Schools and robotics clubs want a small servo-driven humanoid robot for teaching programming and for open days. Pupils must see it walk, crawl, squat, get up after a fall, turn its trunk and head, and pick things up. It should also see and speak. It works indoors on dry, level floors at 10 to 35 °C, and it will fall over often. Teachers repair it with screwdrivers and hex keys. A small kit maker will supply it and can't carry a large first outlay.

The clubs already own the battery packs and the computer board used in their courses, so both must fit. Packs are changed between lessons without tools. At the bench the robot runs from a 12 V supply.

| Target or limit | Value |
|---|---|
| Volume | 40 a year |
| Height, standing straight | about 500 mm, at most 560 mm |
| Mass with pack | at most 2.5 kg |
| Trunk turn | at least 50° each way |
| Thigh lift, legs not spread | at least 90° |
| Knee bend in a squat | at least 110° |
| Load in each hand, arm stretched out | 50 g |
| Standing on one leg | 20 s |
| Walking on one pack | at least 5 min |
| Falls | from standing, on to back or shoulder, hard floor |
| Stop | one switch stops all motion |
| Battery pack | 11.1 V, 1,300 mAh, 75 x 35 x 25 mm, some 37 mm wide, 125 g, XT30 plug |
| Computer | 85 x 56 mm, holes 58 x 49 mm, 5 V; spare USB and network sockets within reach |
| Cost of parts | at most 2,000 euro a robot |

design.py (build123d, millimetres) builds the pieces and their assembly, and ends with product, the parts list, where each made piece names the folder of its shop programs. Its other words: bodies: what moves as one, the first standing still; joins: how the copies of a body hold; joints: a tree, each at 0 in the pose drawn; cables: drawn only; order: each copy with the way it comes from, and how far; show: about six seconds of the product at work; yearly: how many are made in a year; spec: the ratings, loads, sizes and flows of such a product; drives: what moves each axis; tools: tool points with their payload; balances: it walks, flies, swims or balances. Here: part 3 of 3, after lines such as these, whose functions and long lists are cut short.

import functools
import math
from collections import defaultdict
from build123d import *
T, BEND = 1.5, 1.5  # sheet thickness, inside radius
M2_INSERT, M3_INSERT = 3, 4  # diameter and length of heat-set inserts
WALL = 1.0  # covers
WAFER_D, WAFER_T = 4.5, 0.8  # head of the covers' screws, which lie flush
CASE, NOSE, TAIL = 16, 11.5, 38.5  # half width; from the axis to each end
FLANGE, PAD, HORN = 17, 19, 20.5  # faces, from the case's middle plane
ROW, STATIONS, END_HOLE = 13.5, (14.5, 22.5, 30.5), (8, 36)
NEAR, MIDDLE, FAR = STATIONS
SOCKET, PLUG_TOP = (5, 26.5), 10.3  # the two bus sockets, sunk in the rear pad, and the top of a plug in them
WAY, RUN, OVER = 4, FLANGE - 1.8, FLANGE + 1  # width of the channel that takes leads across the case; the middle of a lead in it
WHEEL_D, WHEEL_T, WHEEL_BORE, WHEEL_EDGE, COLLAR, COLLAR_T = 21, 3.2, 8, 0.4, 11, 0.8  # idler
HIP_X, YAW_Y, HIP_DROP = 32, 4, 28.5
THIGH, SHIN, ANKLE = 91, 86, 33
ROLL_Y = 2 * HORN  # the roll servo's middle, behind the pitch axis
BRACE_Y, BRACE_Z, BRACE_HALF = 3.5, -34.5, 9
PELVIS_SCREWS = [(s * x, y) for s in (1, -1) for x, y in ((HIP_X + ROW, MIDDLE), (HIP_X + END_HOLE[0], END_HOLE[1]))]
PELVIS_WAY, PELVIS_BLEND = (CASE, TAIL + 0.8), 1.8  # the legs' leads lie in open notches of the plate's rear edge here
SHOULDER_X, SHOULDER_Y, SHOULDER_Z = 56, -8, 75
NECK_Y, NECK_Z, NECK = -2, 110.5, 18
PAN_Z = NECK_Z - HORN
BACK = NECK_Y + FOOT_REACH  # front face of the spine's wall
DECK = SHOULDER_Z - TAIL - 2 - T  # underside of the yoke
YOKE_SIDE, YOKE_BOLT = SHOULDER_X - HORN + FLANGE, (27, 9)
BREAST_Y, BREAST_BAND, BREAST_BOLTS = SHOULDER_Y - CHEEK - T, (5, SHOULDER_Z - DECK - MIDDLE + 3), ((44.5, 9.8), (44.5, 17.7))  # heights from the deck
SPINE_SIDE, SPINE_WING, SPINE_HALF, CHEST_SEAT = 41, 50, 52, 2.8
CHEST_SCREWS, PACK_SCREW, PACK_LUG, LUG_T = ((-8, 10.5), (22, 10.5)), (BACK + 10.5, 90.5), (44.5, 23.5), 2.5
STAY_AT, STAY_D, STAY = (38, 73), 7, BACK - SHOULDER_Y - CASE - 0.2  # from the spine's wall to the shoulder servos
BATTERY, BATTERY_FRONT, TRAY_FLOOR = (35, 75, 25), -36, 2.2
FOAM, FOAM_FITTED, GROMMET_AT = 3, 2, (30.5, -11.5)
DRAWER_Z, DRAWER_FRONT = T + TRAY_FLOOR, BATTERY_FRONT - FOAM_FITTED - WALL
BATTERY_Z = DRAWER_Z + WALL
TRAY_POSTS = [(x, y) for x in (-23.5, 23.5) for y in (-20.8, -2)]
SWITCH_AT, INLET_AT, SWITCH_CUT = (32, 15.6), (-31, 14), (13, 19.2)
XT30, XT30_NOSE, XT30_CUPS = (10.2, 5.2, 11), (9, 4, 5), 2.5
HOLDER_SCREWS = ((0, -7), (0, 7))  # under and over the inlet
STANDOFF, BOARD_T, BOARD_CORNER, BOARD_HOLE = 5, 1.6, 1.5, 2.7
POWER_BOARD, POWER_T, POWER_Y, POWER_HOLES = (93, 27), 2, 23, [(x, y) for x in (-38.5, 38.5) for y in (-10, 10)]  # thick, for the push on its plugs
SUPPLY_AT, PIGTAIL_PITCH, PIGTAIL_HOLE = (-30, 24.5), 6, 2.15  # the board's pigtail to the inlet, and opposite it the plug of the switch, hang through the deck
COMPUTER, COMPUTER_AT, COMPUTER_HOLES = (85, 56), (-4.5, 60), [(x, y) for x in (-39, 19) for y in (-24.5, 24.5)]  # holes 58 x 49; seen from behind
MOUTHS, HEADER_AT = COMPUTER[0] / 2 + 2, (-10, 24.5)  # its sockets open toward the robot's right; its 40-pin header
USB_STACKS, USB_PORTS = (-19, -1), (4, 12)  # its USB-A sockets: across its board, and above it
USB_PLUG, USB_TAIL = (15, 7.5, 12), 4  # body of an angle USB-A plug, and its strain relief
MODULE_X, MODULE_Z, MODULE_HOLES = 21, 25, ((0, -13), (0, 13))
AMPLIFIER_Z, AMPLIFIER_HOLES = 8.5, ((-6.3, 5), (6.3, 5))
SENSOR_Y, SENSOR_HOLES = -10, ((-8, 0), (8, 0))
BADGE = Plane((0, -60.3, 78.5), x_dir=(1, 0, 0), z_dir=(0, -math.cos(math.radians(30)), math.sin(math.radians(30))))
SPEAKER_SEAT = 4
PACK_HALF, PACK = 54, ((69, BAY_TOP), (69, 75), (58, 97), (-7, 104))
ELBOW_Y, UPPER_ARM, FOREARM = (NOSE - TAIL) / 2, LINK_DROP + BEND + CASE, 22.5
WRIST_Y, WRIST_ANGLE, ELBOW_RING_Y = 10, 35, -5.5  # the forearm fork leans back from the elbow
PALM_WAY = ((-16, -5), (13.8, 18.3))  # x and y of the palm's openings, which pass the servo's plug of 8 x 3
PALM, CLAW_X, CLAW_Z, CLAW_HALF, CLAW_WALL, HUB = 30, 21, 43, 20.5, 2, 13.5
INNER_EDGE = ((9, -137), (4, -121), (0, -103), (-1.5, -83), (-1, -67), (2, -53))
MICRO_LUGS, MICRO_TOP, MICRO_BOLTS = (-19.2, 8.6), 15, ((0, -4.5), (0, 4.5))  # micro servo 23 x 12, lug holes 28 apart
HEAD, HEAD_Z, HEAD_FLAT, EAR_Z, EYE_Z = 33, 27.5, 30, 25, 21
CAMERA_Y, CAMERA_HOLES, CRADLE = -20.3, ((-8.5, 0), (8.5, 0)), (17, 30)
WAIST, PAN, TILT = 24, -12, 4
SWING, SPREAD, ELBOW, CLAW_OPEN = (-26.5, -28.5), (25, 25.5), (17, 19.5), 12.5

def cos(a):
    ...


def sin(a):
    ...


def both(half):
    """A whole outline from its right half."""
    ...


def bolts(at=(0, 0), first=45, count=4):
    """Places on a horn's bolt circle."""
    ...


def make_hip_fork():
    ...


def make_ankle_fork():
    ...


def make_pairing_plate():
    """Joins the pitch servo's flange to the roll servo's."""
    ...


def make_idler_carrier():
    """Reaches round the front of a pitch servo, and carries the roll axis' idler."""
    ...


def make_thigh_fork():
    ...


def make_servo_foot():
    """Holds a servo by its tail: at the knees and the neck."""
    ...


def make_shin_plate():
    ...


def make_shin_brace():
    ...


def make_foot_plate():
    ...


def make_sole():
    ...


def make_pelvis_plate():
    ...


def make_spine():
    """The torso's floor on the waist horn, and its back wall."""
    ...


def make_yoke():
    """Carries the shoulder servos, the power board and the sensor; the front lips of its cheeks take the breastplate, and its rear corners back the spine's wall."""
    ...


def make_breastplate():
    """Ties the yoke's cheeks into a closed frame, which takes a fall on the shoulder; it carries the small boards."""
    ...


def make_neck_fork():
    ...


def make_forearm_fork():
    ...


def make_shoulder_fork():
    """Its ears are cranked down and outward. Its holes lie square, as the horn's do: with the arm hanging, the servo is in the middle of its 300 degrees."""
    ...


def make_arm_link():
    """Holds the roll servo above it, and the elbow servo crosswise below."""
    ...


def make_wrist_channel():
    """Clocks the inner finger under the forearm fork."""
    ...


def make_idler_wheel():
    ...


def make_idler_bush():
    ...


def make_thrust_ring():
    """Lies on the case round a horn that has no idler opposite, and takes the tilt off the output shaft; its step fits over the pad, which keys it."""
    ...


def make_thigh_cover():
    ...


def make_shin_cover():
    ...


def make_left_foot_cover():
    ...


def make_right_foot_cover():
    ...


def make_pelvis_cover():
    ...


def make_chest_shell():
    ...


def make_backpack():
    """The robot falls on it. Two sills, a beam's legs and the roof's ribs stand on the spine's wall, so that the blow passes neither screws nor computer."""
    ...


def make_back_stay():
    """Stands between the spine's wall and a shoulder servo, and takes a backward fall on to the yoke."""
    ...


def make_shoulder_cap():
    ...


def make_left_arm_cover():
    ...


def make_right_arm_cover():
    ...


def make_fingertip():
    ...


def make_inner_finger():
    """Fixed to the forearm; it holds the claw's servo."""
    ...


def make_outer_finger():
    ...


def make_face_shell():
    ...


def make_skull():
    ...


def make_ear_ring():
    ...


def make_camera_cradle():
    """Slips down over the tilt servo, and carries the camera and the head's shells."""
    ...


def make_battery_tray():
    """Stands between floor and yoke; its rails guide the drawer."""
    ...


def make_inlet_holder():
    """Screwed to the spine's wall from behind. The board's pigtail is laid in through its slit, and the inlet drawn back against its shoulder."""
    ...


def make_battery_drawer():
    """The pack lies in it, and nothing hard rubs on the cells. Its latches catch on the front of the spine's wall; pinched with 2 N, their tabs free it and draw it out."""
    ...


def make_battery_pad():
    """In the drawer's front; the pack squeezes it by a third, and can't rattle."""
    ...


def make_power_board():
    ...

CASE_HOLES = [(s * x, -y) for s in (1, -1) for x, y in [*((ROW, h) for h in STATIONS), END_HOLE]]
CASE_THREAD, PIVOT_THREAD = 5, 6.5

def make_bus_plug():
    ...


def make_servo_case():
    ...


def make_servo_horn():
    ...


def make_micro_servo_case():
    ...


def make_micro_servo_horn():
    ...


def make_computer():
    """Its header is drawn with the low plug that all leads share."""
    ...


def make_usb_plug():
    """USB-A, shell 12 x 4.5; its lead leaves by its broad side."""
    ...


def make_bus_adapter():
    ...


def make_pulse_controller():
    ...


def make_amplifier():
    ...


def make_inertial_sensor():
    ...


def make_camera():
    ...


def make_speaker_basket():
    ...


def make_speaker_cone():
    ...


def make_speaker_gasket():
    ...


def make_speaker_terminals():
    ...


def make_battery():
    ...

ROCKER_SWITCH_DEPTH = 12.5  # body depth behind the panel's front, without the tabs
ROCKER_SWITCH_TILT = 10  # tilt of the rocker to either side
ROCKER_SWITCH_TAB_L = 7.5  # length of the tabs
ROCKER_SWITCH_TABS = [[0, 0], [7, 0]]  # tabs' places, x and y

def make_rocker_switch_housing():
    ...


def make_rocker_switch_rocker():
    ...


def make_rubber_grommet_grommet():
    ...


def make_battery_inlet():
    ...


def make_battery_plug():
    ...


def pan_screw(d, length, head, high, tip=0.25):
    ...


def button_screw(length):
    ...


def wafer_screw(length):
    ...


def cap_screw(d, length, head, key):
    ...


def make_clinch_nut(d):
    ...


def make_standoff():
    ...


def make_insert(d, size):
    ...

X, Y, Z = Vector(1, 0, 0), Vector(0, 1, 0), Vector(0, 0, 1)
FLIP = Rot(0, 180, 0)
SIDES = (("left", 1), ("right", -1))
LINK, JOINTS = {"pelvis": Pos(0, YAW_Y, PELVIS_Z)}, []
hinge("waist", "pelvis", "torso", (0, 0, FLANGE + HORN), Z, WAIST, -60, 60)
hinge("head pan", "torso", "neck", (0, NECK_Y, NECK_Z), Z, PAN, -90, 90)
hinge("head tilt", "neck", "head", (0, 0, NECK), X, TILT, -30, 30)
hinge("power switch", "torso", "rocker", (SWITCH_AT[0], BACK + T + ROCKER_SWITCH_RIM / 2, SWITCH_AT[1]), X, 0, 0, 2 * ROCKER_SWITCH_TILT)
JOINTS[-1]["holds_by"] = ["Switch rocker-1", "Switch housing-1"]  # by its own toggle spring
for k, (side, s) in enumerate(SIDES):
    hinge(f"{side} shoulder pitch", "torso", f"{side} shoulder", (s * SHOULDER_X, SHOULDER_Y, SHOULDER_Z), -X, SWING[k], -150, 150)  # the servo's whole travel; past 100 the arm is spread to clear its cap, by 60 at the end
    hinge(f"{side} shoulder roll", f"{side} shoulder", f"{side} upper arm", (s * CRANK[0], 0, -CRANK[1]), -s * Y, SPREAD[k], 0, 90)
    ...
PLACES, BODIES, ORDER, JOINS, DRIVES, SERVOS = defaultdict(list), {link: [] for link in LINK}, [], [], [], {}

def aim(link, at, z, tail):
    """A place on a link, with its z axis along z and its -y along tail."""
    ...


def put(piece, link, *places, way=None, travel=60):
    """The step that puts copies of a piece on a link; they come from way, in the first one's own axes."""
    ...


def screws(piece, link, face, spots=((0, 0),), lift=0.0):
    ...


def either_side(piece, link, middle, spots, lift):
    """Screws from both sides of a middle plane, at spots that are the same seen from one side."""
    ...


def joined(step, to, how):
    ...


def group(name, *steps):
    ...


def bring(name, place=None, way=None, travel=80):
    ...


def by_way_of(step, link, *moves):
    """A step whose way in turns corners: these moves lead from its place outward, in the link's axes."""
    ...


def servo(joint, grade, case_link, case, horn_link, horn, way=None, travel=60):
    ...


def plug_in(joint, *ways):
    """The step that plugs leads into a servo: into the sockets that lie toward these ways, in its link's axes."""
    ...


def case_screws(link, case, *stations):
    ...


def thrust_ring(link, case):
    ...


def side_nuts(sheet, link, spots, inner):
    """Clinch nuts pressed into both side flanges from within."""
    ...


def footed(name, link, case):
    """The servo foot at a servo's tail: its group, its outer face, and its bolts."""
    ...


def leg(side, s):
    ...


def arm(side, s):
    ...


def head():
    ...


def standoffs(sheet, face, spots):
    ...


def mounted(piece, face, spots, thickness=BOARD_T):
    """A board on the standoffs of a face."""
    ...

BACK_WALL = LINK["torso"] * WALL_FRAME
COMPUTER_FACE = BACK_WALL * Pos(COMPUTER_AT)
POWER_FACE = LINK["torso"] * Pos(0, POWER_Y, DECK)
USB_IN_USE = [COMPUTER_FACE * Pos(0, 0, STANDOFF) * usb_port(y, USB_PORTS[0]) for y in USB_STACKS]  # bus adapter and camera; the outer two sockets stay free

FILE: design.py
def torso():
    """Gives the steps that build the open torso, and those that close it once arms and head are plugged in."""
    link, floor = "torso", LINK["torso"]
    spine, tray, behind = put("Spine", link, floor), put("Battery tray", link, floor, way=-Y, travel=90), BACK_WALL * Pos(0, 0, T)
    panel = behind * Pos(-SWITCH_AT[0], SWITCH_AT[1]) * Rot(0, 0, 90)
    switch = joined(put("Switch housing", link, panel, way=Z, travel=30), spine, "snap")
    switch["put"] += put("Switch rocker", "rocker", panel)["put"]
    mouth, lugs, stays = behind * Pos(-INLET_AT[0], INLET_AT[1]), both([PACK_LUG]), both([STAY_AT])
    base = group("spine", spine, standoffs(spine, COMPUTER_FACE, COMPUTER_HOLES), *side_nuts(spine, link, CHEST_SCREWS, SPINE_SIDE), *side_nuts(spine, link, [PACK_SCREW], SPINE_WING),
                 joined(put("Clinch nut M2.5", link, *[BACK_WALL * Pos(at) * FLIP for at in lugs], way=Z, travel=6), spine, "press"), switch,
                 tray, screws("Tapping screw 2.2x9.5", link, floor * FLIP, TRAY_POSTS), joined(screws("Grommet", link, floor, both([GROMMET_AT]), T), spine, "snap"))
    holder, inlet = put("Inlet holder", link, mouth * Pos(0, 0, -T)), put("Battery inlet", link, mouth, way=Z, travel=20)
    pigtail = by_way_of(bring(group("inlet", holder, joined(inlet, holder, "glue"))), link, -3.3 * Y, 8 * Z, -25 * X)  # it hangs on the board's wires

    yoke, tabs = put("Yoke", link, floor * Pos(0, 0, DECK)), [(s * YOKE_BOLT[0], DECK + YOKE_BOLT[1]) for s in (1, -1)]
    boards = [("Power board", POWER_FACE, POWER_HOLES, POWER_T), ("Inertial sensor", floor * Pos(0, SENSOR_Y, DECK), SENSOR_HOLES, BOARD_T)]
    front, lips = aim(link, (0, BREAST_Y, DECK), -Y, -Z), both(BREAST_BOLTS)
    deck = group("yoke", yoke, joined(put("Clinch nut M3", link, *[BACK_WALL * Pos(x, z, -T) * FLIP for x, z in tabs], way=Z, travel=8), yoke, "press"),
                 joined(put("Clinch nut M2.5", link, *[front * Pos(x, z, -T) * FLIP for x, z in lips], way=Z, travel=8), yoke, "press"),
                 *[standoffs(yoke, face, spots) for _, face, spots, _ in boards], *[step for board in boards for step in mounted(*board)])
    plate = put("Breastplate", link, front)
    modules = [(piece, front * Pos(s * MODULE_X, MODULE_Z), MODULE_HOLES) for piece, s in (("Bus adapter", -1), ("Pulse controller", 1))]
    modules.append(("Amplifier", front * Pos(0, AMPLIFIER_Z), AMPLIFIER_HOLES))
    tie = group("breastplate", plate, *[standoffs(plate, face, spots) for _, face, spots in modules], *[step for module in modules for step in mounted(*module)])

    pan = aim(link, (0, NECK_Y, PAN_Z), Z, Y)
    foot, face, spots = footed("neck foot", link, pan)
    neck = group("neck", bring(foot), servo("head pan", "Standard servo", link, pan, "neck", LINK["neck"] * Pos(0, 0, -HORN) * Rot(0, 0, 45), Y), *case_screws(link, pan, FAR), plug_in("head pan", X))
    steps = [bring(base, floor, Z), screws("Cap screw M2x4", link, floor, bolts(), T),  # a key reaches them through the empty bay, so that the torso lifts off whole
             bring(deck, floor, Z), screws("Tapping screw 2.2x9.5", link, floor, TRAY_POSTS, DECK + T),
             screws("Button screw M3x5", link, behind, tabs), pigtail, screws("Tapping screw 2.2x9.5", link, mouth, HOLDER_SCREWS),
             put("Back stay", link, *[BACK_WALL * Pos(at) for at in stays], way=Y, travel=30), screws("Tapping screw 2.2x9.5", link, behind, stays), bring(tie, front, Z, 30), screws("Screw M2.5x5", link, front, lips, T),
             bring(neck, floor, Z), screws("Button screw M3x5", link, face, spots, T)]
    for side, s in SIDES:
        case = aim(link, (s * (SHOULDER_X - HORN), SHOULDER_Y, SHOULDER_Z), s * X, -Z)
        joint, horn = f"{side} shoulder pitch", aim(f"{side} shoulder", (-s * HORN, 0, 0), s * X, -Z)
        unit = group(f"{joint} unit", servo(joint, "Standard servo", link, case, f"{side} shoulder", horn), plug_in(joint, Y, -Y))
        steps += [bring(unit, case, Y, 60), screws("Screw M2x5", link, case, [(e * ROW, -h) for e in (1, -1) for h in (MIDDLE, FAR)], FLANGE + T),
                  put("Shoulder cap", link, floor * Pos(0, SHOULDER_Y, SHOULDER_Z) * Rot(0, 0, 90 - 90 * s), way=X), screws("Cover screw M2x5", link, case, [(e * ROW, -NEAR) for e in (1, -1)], FLANGE + T)]
    shell, flank = put("Chest shell", link, floor), aim(link, (0, 0, 0), X, -Z)
    baffle = floor * BADGE.location * Pos(0, 0, -SPEAKER_SEAT)
    speaker = joined(put("Speaker gasket", link, baffle, way=-Z, travel=20), shell, "glue")
    speaker["put"] += [put(f"Speaker {part}", link, baffle)["put"][0] for part in ("basket", "cone", "terminals")]
    chest = group("chest", shell, speaker)
    drawer = put("Battery drawer", link, floor * Pos(0, 0, DRAWER_Z))
    pad = put("Battery pad", link, aim(link, (0, DRAWER_FRONT + WALL, BATTERY_Z + 0.5), Y, -Z), way=Z, travel=20)
    pack = group("battery", drawer, joined(pad, drawer, "glue"), put("Battery", link, floor * Pos(0, BATTERY_FRONT, BATTERY_Z), way=Z, travel=30))
    joined(drawer, spine, "snap")
    board, bolted = mounted("Computer", COMPUTER_FACE, COMPUTER_HOLES)
    return steps, [board, bolted, *[joined(put("USB plug", link, port, way=Z, travel=12), board, "press") for port in USB_IN_USE],  # spring contacts hold the plugs
                   bring(chest, floor, -Y, 120), *either_side("Wafer screw M2.5x6", link, flank, CHEST_SCREWS, SPINE_SIDE + T + CHEST_SEAT),
                   put("Backpack", link, floor, way=Y, travel=80), screws("Wafer screw M2.5x6", link, behind, lugs, LUG_T),
                   *either_side("Wafer screw M2.5x6", link, flank, [PACK_SCREW], PACK_HALF - WAFER_T),
                   bring(pack, floor, Y, 110), joined(put("Battery plug", link, mouth, way=Z, travel=15), inlet, "press")]


def robot():
    link, top = "pelvis", LINK["pelvis"]
    waist = aim(link, (0, 0, FLANGE), Z, Y)
    below = [put("Pelvis plate", link, top * Pos(0, 0, -T)), servo("waist", "Standard servo", link, waist, "torso", LINK["torso"] * Pos(0, 0, -HORN) * Rot(0, 0, 45), Z),
             screws("Screw M2x5", link, waist * FLIP, [(s * ROW, -h) for s in (1, -1) for h in (NEAR, FAR)], FLANGE + T), plug_in("waist", X, -X), *leg(*SIDES[0]), *leg(*SIDES[1]),
             put("Pelvis cover", link, top, way=Z, travel=100), screws("Cover screw M2x6", link, top, PELVIS_SCREWS, WALL), thrust_ring(link, waist)]
    opened, closing = torso()
    return [*below, *opened, *arm(*SIDES[0]), *arm(*SIDES[1]), *head(), *closing]


STEPS = robot()

# ======== Wiring
# Rails
#   Pack 11.1 V, 1300 mAh, 45 A at most -> inlet at the back -> pigtail J1 -> 20 A blade fuse; walking takes 9 A. The pigtail, 1.5 mm2 and 37 long, is soldered and
#   sleeved to the inlet on the bench, then soldered into the board; it bows forward, clear of all metal. A 12 V bench supply takes the same inlet, so it can never charge the pack.
#   Servo rail 11.1 V: from the fuse through transistors Q1 and Q2. The rocker switch on J2 works their gates, and stops every servo at once.
#   Seven bus chains, each behind its own slow 3 A fuse: no lead (0.34 mm2) or plug (3 A) is fused above its rating. What they take at work, and with all their servos stalled:
#     J4, J8:   hip yaw -> waist (left only) -> hip roll -> hip pitch; 2.2 A on the leg that bears the robot, 7.4 A
#     J11, J12: knee -> ankle pitch -> ankle roll; 2.2 A, 6.6 A
#     J5, J7:   shoulder pitch -> shoulder roll -> elbow; 1.2 A, 4.5 A
#     J6:       head pan -> head tilt; 0.5 A, 3 A
#   Starting peaks, and one stalled servo, pass fuse and plugs; a servo that stays stalled lets go by itself. A fault of 14 A opens the fuse within a second.
#   Computer 5 V, 2 A: transistor Q3 -> converter U1 -> J9. Q3 comes on with the servo rail. Switched off, the computer sees that on J9,
#   holds Q3 on while it shuts down, and lets go: then the lamp is out and the pack gives nothing. The servos report its voltage, and at 9.9 V the robot sits down.
#   Claws 5 V, 2 A: servo rail -> converter U2 -> J10 -> pulse controller.
# Drives: each bus servo has its own driver and potentiometer. Ready-made leads with a plug at each end go from socket to socket, so that every limb and link unplugs;
#   there is no splice, and no lead lies on a servo's tail, where the legs close in a squat. The bus adapter (USB) is the master, through J3.
#   Claw servos, 0.8 A each: their own leads reach a plug on the upper arm, and extensions go on to channels 1 and 2 of the pulse controller (I2C).
# Sensors: camera on USB, inertial sensor on I2C.
# Sound: the computer's header gives I2S and 5 V, 0.1 A to the amplifier, whose bridge gives up to 3.4 V rms; its gain is set for the speaker's 2.8 V, 0.25 W.
#   The speaker's lead, 150 long, is connected while the chest is still off, and then hangs in a loop behind the belly.
# A lead is tied on each side of a joint, and hangs free between. These loops, and the longest way between their ties over the whole range:
#   waist 78 for 65 and 87 for 73, hip yaw and roll 77 for 55 and 62 for 54, hip pitch 67 for 58, knee 102 for 90, ankle 55 for 48, shoulder 135 for 96, elbow 97 for 83, neck 87 for 67.
# The frame is on no pole of the supply, so that one chafed wire makes no short.
# Sleeves, ties and the small plugs on the boards aren't drawn
HEADERS = {"J1": (SUPPLY_AT[0], SUPPLY_AT[1] - POWER_Y), "J2": (-SUPPLY_AT[0], SUPPLY_AT[1] - POWER_Y), "J3": (16, 4.7), "J4": (43.2, 0), "J5": (14, -7.6), "J6": (0, -7.6), "J7": (-14, -7.6), "J8": (-43.2, 0),
           "J9": (16, 10.3), "J10": (28.5, 10.3), "J11": (38.2, 0), "J12": (-38.2, 0)}
SIGNAL, WIRE, SUPPLY, USB = 0.9, 1.3, 2.2, 2.4  # outside diameters
BUS, PAIR, SHEATH = ["black rubber"] * 3, ["red rubber", "black rubber"], ["black rubber"]
CABLES = []

def lead(cores, *stops, d=WIRE, s=1):
    """A bundle of wires along stops: a link, then the corners of its way, mirrored if s is -1. A corner is rounded by three diameters, or by its fourth number."""
    spread = d / 2 / sin(180 / len(cores)) if len(cores) > 1 else 0
    links, corners, radii = zip(*[(link, (LINK[link] * Pos(s * x, y, z)).position, max([3 * d + spread, *r])) for link, *spots in stops for x, y, z, *r in spots])
    legs = [b - a for a, b in zip(corners, corners[1:])]
    runs = [leg.normalized() for leg in legs]
    turns = [0, *(math.radians(a.get_angle(b)) for a, b in zip(runs, runs[1:])), 0]
    room = [leg.length / (math.tan(a / 2) + math.tan(b / 2) + 1e-9) for leg, a, b in zip(legs, turns, turns[1:])]
    path = [(links[0], corners[0], runs[0])]
    for k in range(1, len(legs)):
        cut, before, after = min(radii[k], room[k - 1], room[k]) * math.tan(turns[k] / 2), runs[k - 1], runs[k]
        middle = corners[k] + (after - before).normalized() * cut * math.tan(turns[k] / 4)
        path += [(links[k], corners[k] - before * cut, before), (links[k], middle, (before + after).normalized()), (links[k], corners[k] + after * cut, after)]
    path = [step for step, following in zip(path, [*path[1:], (None, corners[-1])]) if (following[1] - step[1]).length > 0.1] + [(links[-1], corners[-1], runs[-1])]
    sides = [Plane(corners[0], z_dir=runs[0]).x_dir]
    for _, _, way in path[1:]:
        sides.append((sides[-1] - way * sides[-1].dot(way)).normalized())
    for finish, turn in zip(cores, range(0, 360, 360 // len(cores))):
        CABLES.append({"d": d, "finish": finish, "through": [[link, at + (side * cos(turn) + way.cross(side) * sin(turn)) * spread, way] for (link, at, way), side in zip(path, sides)]})


def loop(*corners):
    """Corners of a lead that hangs free, rounded as far as they go."""
    return [(*corner, 25) for corner in corners]


def plug(name, height):
    """Out of a socket of the power board, to this height in the torso."""
    (x, y), under = HEADERS[name], height < DECK
    return [(x, POWER_Y + y, DECK + STANDOFF + (-0.7 if under else POWER_T + 0.7)), (x, POWER_Y + y, height)]


def grommet(shift):
    """Down through a grommet of the torso's floor, beside its middle."""
    return [(GROMMET_AT[0] + shift, GROMMET_AT[1] - shift, z) for z in (14, -6)]


def down_the_pelvis(shift, *heights):
    """Through a notch of the pelvis plate, beside its middle, and on inside the cover."""
    return [(PELVIS_WAY[0] + shift, PELVIS_WAY[1], z) for z in heights]


def pitch_to_roll(up):
    """In a hip or ankle block: out between its two servos, round the end of the outer pairing plate, and along the roll servo's outer side."""
    low, outside = up * (FAR + 5.2), CASE + 1.6
    return [(-PLUG_TOP, U, up * V), (-RUN, U, up * V), (-RUN, 20, up * V), (-5, 19.5, up * V), (7, 19.5, low), (outside, 19.5, low), (outside, 30, low), (19, 44, up * V),
            (19, ROLL_Y + RUN, up * V), (U, ROLL_Y + RUN, up * V), (U, ROLL_Y + PLUG_TOP, up * V)]


def shoulder_loop(shift):
    """A turn and a half in the open side of the backpack."""
    return loop(*[(x + shift, y, z) for x, y, z in ((43.5, 18.5, 70), (44, 21, 92), (45, 37.5, 92), (47.5, 37.5, 69), (50, 24.5, 69), (52, 24.5, 91), (55, 39, 91))])


U, V = SOCKET
for side, s in SIDES:
    hip, thigh, shin, ankle, upper, fore = (f"{side} {part}" for part in ("hip block", "thigh", "shin", "ankle block", "upper arm", "forearm"))
    yaw, waist, knee = PLUG_TOP - FLANGE - T, FLANGE - PLUG_TOP, V - THIGH  # heights of their plugs
    lead(BUS, ("torso", *plug("J4", 54), (49, 30.5, 54), (49, 30.5, 26), *grommet(-1.1)),
         ("pelvis", *loop((21, -0.5, 29.5), (18, -17, 12.5), (43, -8.5, 7), (44, 12.5, 9)), (HIP_X + U, V, 9), (HIP_X + U, V, yaw)), s=s)
    to_roll = [(HIP_X - U, V, yaw), (HIP_X - U, V, 9), *down_the_pelvis(-1.45, 9)]
    if s > 0:  # on the left by way of the waist
        lead(BUS, ("pelvis", *to_roll, *down_the_pelvis(-1.45, -10), (U, V, -10), (U, V, waist)))
        to_roll = [(-U, V, waist), (-U, V, -14), *down_the_pelvis(-1.45, -24)]
    lead(BUS, ("pelvis", *to_roll, *down_the_pelvis(-1.45, -43), *loop((26, 62.5, -40))),
         (hip, *loop((4, 76, 14)), (2, 46, 13.5), (17.8, 42, 13.5), (17.8, 46, 0), (18.8, ROLL_Y + OVER, -14), (18.8, ROLL_Y + OVER, -V), (-U, ROLL_Y + OVER, -V), (-U, ROLL_Y + PLUG_TOP, -V)), s=s)
    lead(BUS, (hip, *pitch_to_roll(-1)), s=s)
    lead(BUS, ("torso", *plug("J11", 54), (48.5, 15.3, 54), (48.5, 15.3, 26), *grommet(1.1)),
         ("pelvis", *loop((26, -3, 16), (24, -19, 3.5), (48, -16, 4), (48.5, 12, 6)), (48, 38.5, 5), (30, PELVIS_WAY[1], 3.5), *down_the_pelvis(1.45, 3.5, -34.5), *loop((12, 64, -33))),
         (hip, *loop((-12, 64, 14)), (-12, 46, 14), (-17, 32, 13.5), (-17, -12, 13.5), (-17, -21.5, 6), *loop((-14, -34.5, 7), (-11, -36, -5.5))),
         (thigh, (-15.5, -27, -15.5), (-20, -23, -24), (-20.2, -22, -38), (-RUN, -21, -52), (-RUN, -21, knee), (-RUN, -U, knee), (-PLUG_TOP, -U, knee)), s=s)
    lead(BUS, (thigh, (-PLUG_TOP, U, knee - 0.5), (-OVER, U, knee - 0.5), (-OVER, -20, knee - 0.5), (-10, -18.5, -78), *loop((-6, -18.5, -94))),
         (shin, *loop((-15, -19, -14), (-15, -17, -39), (-1, -22, -38), (10, -23, -24)), (8, -1, BRACE_Z), *loop((-6, -1, BRACE_Z - 3), (-9, -25, BRACE_Z - 3.5), (-18.5, -14.5, BRACE_Z - 7.5))),
         (ankle, (-18.7, -16, V + 5.5), (-18.7, -15, V + 0.5), (-OVER, -U, V + 0.5), (-PLUG_TOP, -U, V + 0.5)), s=s)
    lead(BUS, (ankle, *pitch_to_roll(1)), s=s)

    shoulder, elbow, palm = (SHOULDER_X - HORN - PLUG_TOP, SHOULDER_Z - V), ELBOW_Y + V, (sum(PALM_WAY[0]) / 2, WRIST_Y + sum(PALM_WAY[1]) / 2)
    lead(BUS, ("torso", *plug("J5", 58), (10, 4, 58), (10, SHOULDER_Y + U, shoulder[1]), (shoulder[0], SHOULDER_Y + U, shoulder[1])), s=s)
    lead(BUS, ("torso", (shoulder[0], SHOULDER_Y - U, shoulder[1]), (14, SHOULDER_Y - U, shoulder[1]), (14, SHOULDER_Y - U, 63.5), (14, 10.8, 63.5), (42, 11.5, 61), *shoulder_loop(3)),
         (upper, *loop((-17, 29, -12)), (-17.7, 28.3, 0.4 - V), (-17.7, RUN, 0.4 - V), (-U, RUN, 0.4 - V), (-U, PLUG_TOP, 0.4 - V)), s=s)
    lead(BUS, (upper, (U, PLUG_TOP, -V), (U, 20.5, -V), (U, 20.5, -37), (0, 27, -44), (-RUN, 27, -58), (-RUN, 27, -80), (-RUN, elbow, -80), (-RUN, elbow, -UPPER_ARM - U), (-PLUG_TOP, elbow, -UPPER_ARM - U)), s=s)
    channel, reach = s * (MODULE_X - 3 - 1.5 * s), BREAST_Y - 22.5 + s * 2
    lead(BUS, ("torso", (channel, BREAST_Y - 15.2, 63), (channel, reach, 63), (6.5, reach, 66), (6.5, -32, 66), (11, -20, 66.5), (11, 10, 67.5), (38, 13.5, 66), *shoulder_loop(0)),
         (upper, *loop((-20, 33, -13)), (-13, 31.5, -34), (palm[0], 30.5, -72), *loop((palm[0], 54, -80), (palm[0], 46, -110))),
         (fore, *loop((palm[0], 39, -20)), (*palm, -20), (*palm, -36), (-7, WRIST_Y + s * 8, -CLAW_Z), (4.2, WRIST_Y + s * 8, -CLAW_Z)), s=s)

PAN_PLUGS = NECK_Y + V, PAN_Z - PLUG_TOP
lead(BUS, ("torso", *plug("J6", 58), (U, PAN_PLUGS[0], 66), (U, *PAN_PLUGS)))
lead(BUS, ("torso", (-U, *PAN_PLUGS), (-U, PAN_PLUGS[0], 68), (-18, PAN_PLUGS[0], 68), (-17.9, 30, 96), (-17.9, 32, 112), *loop((-24, 54, 114), (-6, 58, 117))),
     ("head", *loop((-6, 34, -8)), (-2.5, 18, -8), (-2.5, 18, 8), (-RUN, 21, 18), (-RUN, 21, V), (-RUN, U, V), (-PLUG_TOP, U, V)))


def from_usb(stack, y):
    """Forward out of an angle plug, through its notch in the spine's wall."""
    x, z = -COMPUTER_AT[0] - MOUTHS - USB_PLUG[2] / 2, COMPUTER_AT[1] + stack
    return [(x, BACK + STANDOFF + BOARD_T + USB_PORTS[0] - USB_PLUG[1] / 2 - USB_TAIL, z), (x, y, z)]


ADAPTER = (BREAST_Y - STANDOFF - BOARD_T - 1.5, DECK + MODULE_Z - 5)
lead(SHEATH, ("torso", *from_usb(USB_STACKS[0], 35), (-34, 24, 60), (-10, 17, 63), (-2, 4, 68.5), (-2, ADAPTER[0], 68.5), (-2, *ADAPTER), (9.5 - MODULE_X, *ADAPTER)), d=USB)
lead(SHEATH, ("torso", *from_usb(USB_STACKS[1], 35), (-30, 36, 64), (-4, 38, 65), (18.2, 29, 65), (17.9, 31, 112), *loop((26, 56, 114), (5, 62, 117))),
     ("head", *loop((7, 35, -9)), (2, 18, -9), (2, 18, 14), (0, 20, 43), (0, -21.5, 43), (0, CAMERA_Y - 1.6, EYE_Z + 6)), d=USB)


def to_the_header(x):
    """Up the front of the spine's wall, over its top, and into the side of the plug on the computer's header."""
    y, z = BACK + STANDOFF + BOARD_T + 6, COMPUTER_AT[1] + HEADER_AT[1] + 2.5
    return [(x, BACK - 2.7, 66), (x, BACK - 2.7, z + 5.5), (x, y, z + 5.5), (x, y, z)]


SENSOR_PINS, AMPLIFIER_FACE = (SENSOR_Y + 5, DECK + STANDOFF + BOARD_T + 8.5), BREAST_Y - STANDOFF - BOARD_T - 8.5
lead(PAIR * 2, ("torso", *plug("J9", 56), *to_the_header(25.5)))
lead(PAIR * 2, ("torso", (3, *SENSOR_PINS), (3, SENSOR_PINS[0], 59), (8, 16, 62), (29, 26, 61), *to_the_header(29)), d=SIGNAL)
lead(PAIR * 2, ("torso", (-3, *SENSOR_PINS), (-3, SENSOR_PINS[0], 58), (3, -20, 59), (3, ADAPTER[0] - 1, 60), (3, ADAPTER[0] - 1, ADAPTER[1]), (MODULE_X - 10.5, ADAPTER[0] - 1, ADAPTER[1])), d=SIGNAL)
lead([*PAIR, *BUS], ("torso", (0, AMPLIFIER_FACE, DECK + AMPLIFIER_Z - 6.2), (0, -52, DECK + AMPLIFIER_Z - 6.2), (2.5, -52, 62), (2.5, 4, 64), (8, 17, 65.5), (32, 23, 63), *to_the_header(32.3)), d=SIGNAL)
SPEAKER_OUTPUT = DECK + AMPLIFIER_Z + 4
lead(PAIR, ("torso", tuple(BADGE.from_local_coords((0, -6.2, -SPEAKER_SEAT - 3.3))), (-2, -57, 60), *loop((-2, -55, 0), (-24, -50, 0), (-24, -50, SPEAKER_OUTPUT)),
            (-2, -50, SPEAKER_OUTPUT), (-2, AMPLIFIER_FACE, SPEAKER_OUTPUT)), d=SIGNAL)
lead(PAIR, ("torso", *plug("J10", 57), (7, 18, 57), (6.5, 0, 56), (7, -28, 61), (7, -46, 56), (MODULE_X + 3, -52, 52), (MODULE_X + 5, -52, 63), (MODULE_X + 5, BREAST_Y - 15.2, 63)))
lead(BUS[:2], ("torso", *plug("J3", 53), (-5, 21, 54), (-6.5, 4, 56), (-8, -12, 60), (-8, -47, 61), (-MODULE_X, -47, 63), (-MODULE_X, BREAST_Y - 12.7, 63)), d=SIGNAL)
for core, s in zip(PAIR, (-1, 1)):
    pad, x, z = SUPPLY_AT[0] + s * PIGTAIL_PITCH / 2, INLET_AT[0] + s * 2.5, INLET_AT[1]
    lead([core], ("torso", (pad, SUPPLY_AT[1], DECK + STANDOFF - 0.7), (pad, SUPPLY_AT[1], DECK - 2), (x, 13, z + 8), (x, 19, z), (x, BACK + T - XT30[2] - XT30_CUPS, z)), d=SUPPLY)
    lead([core], ("torso", (x, BACK + T + 7, z), (x, 60 - s * 2.5, z), (-9 - s * 2.5, 60 - s * 2.5, 24), (-9 - s * 2.5, BATTERY_FRONT + BATTERY[1], 24)), d=SUPPLY)
for (tab, _), pin in zip(ROCKER_SWITCH_TABS, (-1.25, 1.25)):
    x, end, z = pin - SUPPLY_AT[0], BACK + T - ROCKER_SWITCH_DEPTH - ROCKER_SWITCH_TAB_L, SWITCH_AT[1] + tab + 0.9
    lead(SHEATH, ("torso", (x, SUPPLY_AT[1], DECK + STANDOFF - 0.7), (x, SUPPLY_AT[1], 27), (x, end - 9, 30), (x, end - 9, z), (x, end + 3, z)), d=SIGNAL)


def copies(piece, shape):
    return [place * shape for place in PLACES[piece]]


if __name__ == "__main__":
    case, horn, m2x5 = make_servo_case(), make_servo_horn(), pan_screw(2, 5, 4, 1.6)
    assembly = Compound(children=[
        *copies("Hip fork", make_hip_fork()),  # Hip fork
        *copies("Ankle fork", make_ankle_fork()),  # Ankle fork
        *copies("Pairing plate", make_pairing_plate()),  # Pairing plate
        *copies("Idler carrier", make_idler_carrier()),  # Idler carrier
        *copies("Thigh fork", make_thigh_fork()),  # Thigh fork
        *copies("Servo foot", make_servo_foot()),  # Servo foot
        *copies("Shin plate", make_shin_plate()),  # Shin plate
        *copies("Shin brace", make_shin_brace()),  # Shin brace
        *copies("Foot plate", make_foot_plate()),  # Foot plate
        *copies("Pelvis plate", make_pelvis_plate()),  # Pelvis plate
        *copies("Spine", make_spine()),  # Spine
        *copies("Yoke", make_yoke()),  # Yoke
        *copies("Breastplate", make_breastplate()),  # Breastplate
        *copies("Neck fork", make_neck_fork()),  # Neck fork
        *copies("Shoulder fork", make_shoulder_fork()),  # Shoulder fork
        *copies("Arm link", make_arm_link()),  # Arm link
        *copies("Forearm fork", make_forearm_fork()),  # Forearm fork
        *copies("Wrist channel", make_wrist_channel()),  # Wrist channel
        *copies("Thigh cover", make_thigh_cover()),  # Thigh cover
        *copies("Shin cover", make_shin_cover()),  # Shin cover
        *copies("Left foot cover", make_left_foot_cover()),  # Left foot cover
        *copies("Right foot cover", make_right_foot_cover()),  # Right foot cover
        *copies("Pelvis cover", make_pelvis_cover()),  # Pelvis cover
        *copies("Chest shell", make_chest_shell()),  # Chest shell
        *copies("Backpack", make_backpack()),  # Backpack
        *copies("Shoulder cap", make_shoulder_cap()),  # Shoulder cap
        *copies("Left arm cover", make_left_arm_cover()),  # Left arm cover
        *copies("Right arm cover", make_right_arm_cover()),  # Right arm cover
        *copies("Inner finger", make_inner_finger()),  # Inner finger
        *copies("Outer finger", make_outer_finger()),  # Outer finger
        *copies("Face shell", make_face_shell()),  # Face shell
        *copies("Skull", make_skull()),  # Skull
        *copies("Ear ring", make_ear_ring()),  # Ear ring
        *copies("Camera cradle", make_camera_cradle()),  # Camera cradle
        *copies("Battery tray", make_battery_tray()),  # Battery tray
        *copies("Back stay", make_back_stay()),  # Back stay
        *copies("Inlet holder", make_inlet_holder()),  # Inlet holder
        *copies("Battery drawer", make_battery_drawer()),  # Battery drawer
        *copies("Fingertip", make_fingertip()),  # Fingertip
        *copies("Battery pad", make_battery_pad()),  # Battery pad
        *copies("Sole", make_sole()),  # Sole
        *copies("Power board", make_power_board()),  # Power board
        *copies("Idler wheel", make_idler_wheel()),  # Idler wheel
        *copies("Idler bush", make_idler_bush()),  # Idler bush
        *copies("Thrust ring", make_thrust_ring()),  # Thrust ring
        *copies("Micro servo case", make_micro_servo_case()),  # Micro servo case
        *copies("Micro servo horn", make_micro_servo_horn()),  # Micro servo horn
        *copies("Battery", make_battery()),  # Battery
        *copies("Computer", make_computer()),  # Computer
        *copies("USB plug", make_usb_plug()),  # USB plug
        *copies("Bus plug", make_bus_plug()),  # Bus plug
        *copies("Amplifier", make_amplifier()),  # Amplifier
        *copies("Bus adapter", make_bus_adapter()),  # Bus adapter
        *copies("Pulse controller", make_pulse_controller()),  # Pulse controller
        *copies("Inertial sensor", make_inertial_sensor()),  # Inertial sensor
        *copies("Camera", make_camera()),  # Camera
        *copies("Speaker basket", make_speaker_basket()),  # Speaker basket
        *copies("Speaker cone", make_speaker_cone()),  # Speaker cone
        *copies("Speaker gasket", make_speaker_gasket()),  # Speaker gasket
        *copies("Speaker terminals", make_speaker_terminals()),  # Speaker terminals
        *copies("Switch housing", make_rocker_switch_housing()),  # Switch housing
        *copies("Switch rocker", make_rocker_switch_rocker()),  # Switch rocker
        *copies("Battery inlet", make_battery_inlet()),  # Battery inlet
        *copies("Battery plug", make_battery_plug()),  # Battery plug
        *copies("Grommet", make_rubber_grommet_grommet()),  # Grommet
        *copies("Standard servo case", case),  # Standard servo case
        *copies("Standard servo horn", horn),  # Standard servo horn
        *copies("Strong servo case", case),  # Strong servo case
        *copies("Strong servo horn", horn),  # Strong servo horn
        *copies("Screw M2x4", pan_screw(2, 4, 4, 1.6)),  # Screw M2x4
        *copies("Screw M2x5", m2x5),  # Screw M2x5
        *copies("Screw M2.5x5", pan_screw(2.5, 5, 5, 2.1)),  # Screw M2.5x5
        *copies("Cap screw M2x4", cap_screw(2, 4, 3.8, 1.5)),  # Cap screw M2x4
        *copies("Wafer screw M2.5x4", wafer_screw(4)),  # Wafer screw M2.5x4
        *copies("Wafer screw M2.5x6", wafer_screw(6)),  # Wafer screw M2.5x6
        *copies("Cover screw M2x5", m2x5),  # Cover screw M2x5
        *copies("Cover screw M2x6", pan_screw(2, 6, 4, 1.6)),  # Cover screw M2x6
        *copies("Cover screw M2x8", pan_screw(2, 8, 4, 1.6)),  # Cover screw M2x8
        *copies("Button screw M3x5", button_screw(5)),  # Button screw M3x5
        *copies("Button screw M3x6", button_screw(6)),  # Button screw M3x6
        *copies("Button screw M3x8", button_screw(8)),  # Button screw M3x8
        *copies("Tapping screw 2.2x9.5", pan_screw(2.2, 9.5, 4.2, 1.8, 1.7)),  # Tapping screw 2.2x9.5
        *copies("Clinch nut M2.5", make_clinch_nut(2.5)),  # Clinch nut M2.5
        *copies("Clinch nut M3", make_clinch_nut(3)),  # Clinch nut M3
        *copies("Standoff M2.5x5", make_standoff()),  # Standoff M2.5x5
        *copies("Insert M2x3", make_insert(2, M2_INSERT)),  # Insert M2x3
        *copies("Insert M3x4", make_insert(3, M3_INSERT)),  # Insert M3x4
    ])


def made(piece, material, finish):
    return piece, {"folder": piece.lower().replace(" ", "_"), "material": material, "finish": finish}


def thread(d, pitch, a, b, male=False):
    return {"male": male, "d": d, "pitch": pitch, "from": a, "to": b}


def bought(name, material, finish, grams, **more):
    return {"bought": name, "material": material, "finish": finish, "grams": grams, **more}


def bus_servo(grade, name):
    """Its threads are steel nuts, captive in case and horn."""
    nuts = [thread(2, 0.4, (x, y, s * FLANGE), (x, y, s * (FLANGE - CASE_THREAD))) for s in (1, -1) for x, y in CASE_HOLES]
    return {f"{grade} case": bought(name, "PA6-GF30", "#1c1c1e plastic", 53, threads=[*nuts, thread(3, 0.5, (0, 0, -FLANGE), (0, 0, PIVOT_THREAD - FLANGE))]),
            f"{grade} horn": bought(name, "PA6-GF30", "#1c1c1e plastic", 2, threads=[thread(2, 0.4, (x, y, HORN), (x, y, HORN - WHEEL_T)) for x, y in bolts(first=0)])}


def stride(side, lift):
    return {f"{side} hip pitch": 58 * lift, f"{side} knee": 85 * lift, f"{side} ankle pitch": 27 * lift}


def pair(joint, left, right=None):
    return {f"left {joint}": left, f"right {joint}": left if right is None else right}


MICRO = "micro servo 23 x 12, metal gears, 5 V, 0.3 N m"
SPEAKER, SWITCH = "small loudspeaker 20 x 4, 32 ohm, 0.25 W", "rectangular rocker switch 21 x 15, cut-out 19.2 x 13, 1-pole, 10 A"
GLOSS = "#0c0c0d paint"
product = {
    "name": "Small servo-driven humanoid robot",
    "yearly": 40,
    "pieces": {
        **dict(made(piece, "aluminium 5052-H32", "aluminium") for piece in (
            "Hip fork", "Ankle fork", "Pairing plate", "Thigh fork", "Servo foot", "Shin plate", "Shin brace", "Foot plate",
            "Pelvis plate", "Spine", "Yoke", "Breastplate", "Neck fork", "Shoulder fork", "Arm link", "Forearm fork", "Wrist channel")),
        **dict(made(piece, "PA12", GLOSS) for piece in (
            "Thigh cover", "Shin cover", "Left foot cover", "Right foot cover", "Pelvis cover", "Chest shell", "Backpack", "Shoulder cap",
            "Left arm cover", "Right arm cover", "Inner finger", "Outer finger", "Face shell", "Skull", "Ear ring")),
        **dict([made("Camera cradle", "PA12", "grey plastic"), made("Battery tray", "PA12", "grey plastic"), made("Sole", "rubber", "black rubber"), made("Power board", "FR4", "green"),
                made("Battery pad", "foam", "black foam"), made("Idler carrier", "aluminium 5052-H32", "black anodised"),
                made("Idler wheel", "aluminium 6061-T6", "dark grey anodised"), made("Idler bush", "acetal (POM)", "black plastic"),
                made("Thrust ring", "acetal (POM)", "black plastic"), made("Battery drawer", "PA12", "grey plastic"), made("Fingertip", "rubber", "black rubber"),
                made("Back stay", "PA12", "grey plastic"), made("Inlet holder", "PA12", "grey plastic")]),
        **bus_servo("Standard servo", "bus servo 32 x 50 x 40, 12 V, 254:1, 300 degrees, 1.5 N m, 59 rpm"),
        **bus_servo("Strong servo", "bus servo 32 x 50 x 40, coreless, 12 V, 254:1, 300 degrees, 1.8 N m, 97 rpm"),
        "Micro servo case": bought(MICRO, "PA6-GF30", "black plastic", 12.5),
        "Micro servo horn": bought(MICRO, "aluminium", "black", 1.5, threads=[thread(2, 0.4, (x, y, MICRO_TOP), (x, y, MICRO_TOP - 4)) for x, y in MICRO_BOLTS]),
        "Battery": bought("lithium polymer pack 3S 11.1 V 1300 mAh 35C with protection board and thermistor, XT30 lead", "lithium polymer", "#26282c plastic", 125),
        "Computer": bought("single-board Linux computer 85 x 56, 5 V 3 W", "FR4", "green", 42),
        "Bus adapter": bought("USB to half-duplex servo bus adapter, 5 V", "FR4", "green", 4),
        "Pulse controller": bought("six-channel servo pulse controller, I2C, 5 V", "FR4", "green", 5),
        "Amplifier": bought("class-D audio amplifier module 18 x 16, I2S, bridge output, 5 V", "FR4", "green", 1.5),
        "USB plug": bought("angle USB-A plug on its lead, 5 V", "PVC", "black plastic", 4),
        "Bus plug": bought("three-pole plug of a ready-made servo bus lead, 2.5 pitch, keyed, 3 A", "PA6", "black plastic", 0.25),
        "Inertial sensor": bought("six-axis inertial sensor module, I2C, 3.3 V", "FR4", "#1b3f8f plastic", 2),
        "Camera": bought("USB camera module 22 x 12 with lens, 5 V", "FR4", "black plastic", 4),
        "Speaker basket": bought(SPEAKER, "zinc steel", "zinc steel", 2.4),
        "Speaker cone": bought(SPEAKER, "paper or polyester film", "black", 0.08, flexible=True),
        "Speaker gasket": bought(SPEAKER, "grey board", "grey", 0.04),
        "Speaker terminals": bought(SPEAKER, "epoxy board with solder pads", "green", 0.01),
        "Switch housing": bought(SWITCH, "pa66", "black plastic", 3),
        "Switch rocker": bought(SWITCH, "pa66", "black plastic", 1),
        "Grommet": bought("rubber grommet for a 12 mm hole, 12 x 8, 1.5 mm panel", "rubber", "black rubber", 0.9, flexible=True),
        "Battery inlet": bought("XT30U connector with pins, keyed, 2-pole, 20 A, 40 A peak", "PA6", "black plastic", 1),
        "Battery plug": bought("XT30U connector with sockets, keyed, 2-pole, 20 A, 40 A peak, on the pack's lead", "PA6", "black plastic", 1),
        "Cap screw M2x4": {"bought": "ISO4762 M2x4"},
        **{f"Wafer screw M2.5x{length}": bought(f"wafer-head screw M2.5 x {length}, head 4.5 x 0.8, with locking patch", "steel", "blackened steel", 0.25,
                                               threads=[thread(2.5, 0.45, (0, 0, 0), (0, 0, -length), male=True)]) for length in (4, 6)},
        **{f"Screw {size}": {"bought": f"ISO7045 {size}"} for size in ("M2x4", "M2x5", "M2.5x5")},
        **{f"Cover screw {size}": {"bought": f"ISO7045 {size}", "finish": "blackened steel"} for size in ("M2x5", "M2x6", "M2x8")},
        **{f"Button screw {size}": {"bought": f"ISO7380 {size}", "finish": "blackened steel"} for size in ("M3x5", "M3x6", "M3x8")},
        "Tapping screw 2.2x9.5": {"bought": "TAPPING 2.2x9.5", "finish": "blackened steel"},
        **{f"Clinch nut {size}": {"bought": f"CLINCH {size}"} for size in ("M2.5", "M3")},
        "Standoff M2.5x5": {"bought": "STANDOFF M2.5x5"},
        **{f"Insert {size}": {"bought": f"INSERT {size}"} for size in ("M2x3", "M3x4")},
    },
    "bodies": BODIES,
    "joins": JOINS,  # inserts are melted in, clinch parts swaged, and all machine screws have a locking patch
    "joints": JOINTS,
    "drives": DRIVES,
    "tools": [{"on": f"Inner finger-{k + 1}", "at": (place * Pos(INNER_EDGE[1][0] + 6, 0, INNER_EDGE[1][1])).position, "payload_kg": 0.05} for k, place in enumerate(PLACES["Inner finger"])],
    "balances": True,
    "cables": CABLES,
    "order": [*ORDER, *STEPS],
    "show": [
        {"move": {"power switch": 2 * ROCKER_SWITCH_TILT}, "seconds": 0.2},
        {"move": {"waist": -WAIST, "head pan": 45, "head tilt": 20, **pair("shoulder pitch", 75), **pair("shoulder roll", -8), **pair("elbow", 25), **pair("claw", 40)}, "seconds": 1.5},
        {"move": {**pair("claw", 0.3 - CLAW_OPEN), "head pan": -PAN}, "seconds": 0.7},
        {"move": {**pair("elbow", 70), **pair("shoulder pitch", 45), "head tilt": -10, **stride("left", 1), "left hip roll": 6, "left ankle roll": 6, "left hip yaw": -10, "waist": -10}, "seconds": 1.2},
        {"move": {**stride("left", 0), "left hip roll": 0, "left ankle roll": 0, "left hip yaw": 0}, "seconds": 0.7},
        {"move": {**stride("right", 1), "right hip roll": 6, "right ankle roll": 6, "right hip yaw": -8, "waist": -45, "head pan": -20}, "seconds": 0.9},
        {"move": {drive["joint"]: 0 for drive in DRIVES}, "seconds": 1.4},
    ],
    "spec": {"grams": 1950, "volts": 11.1},
}
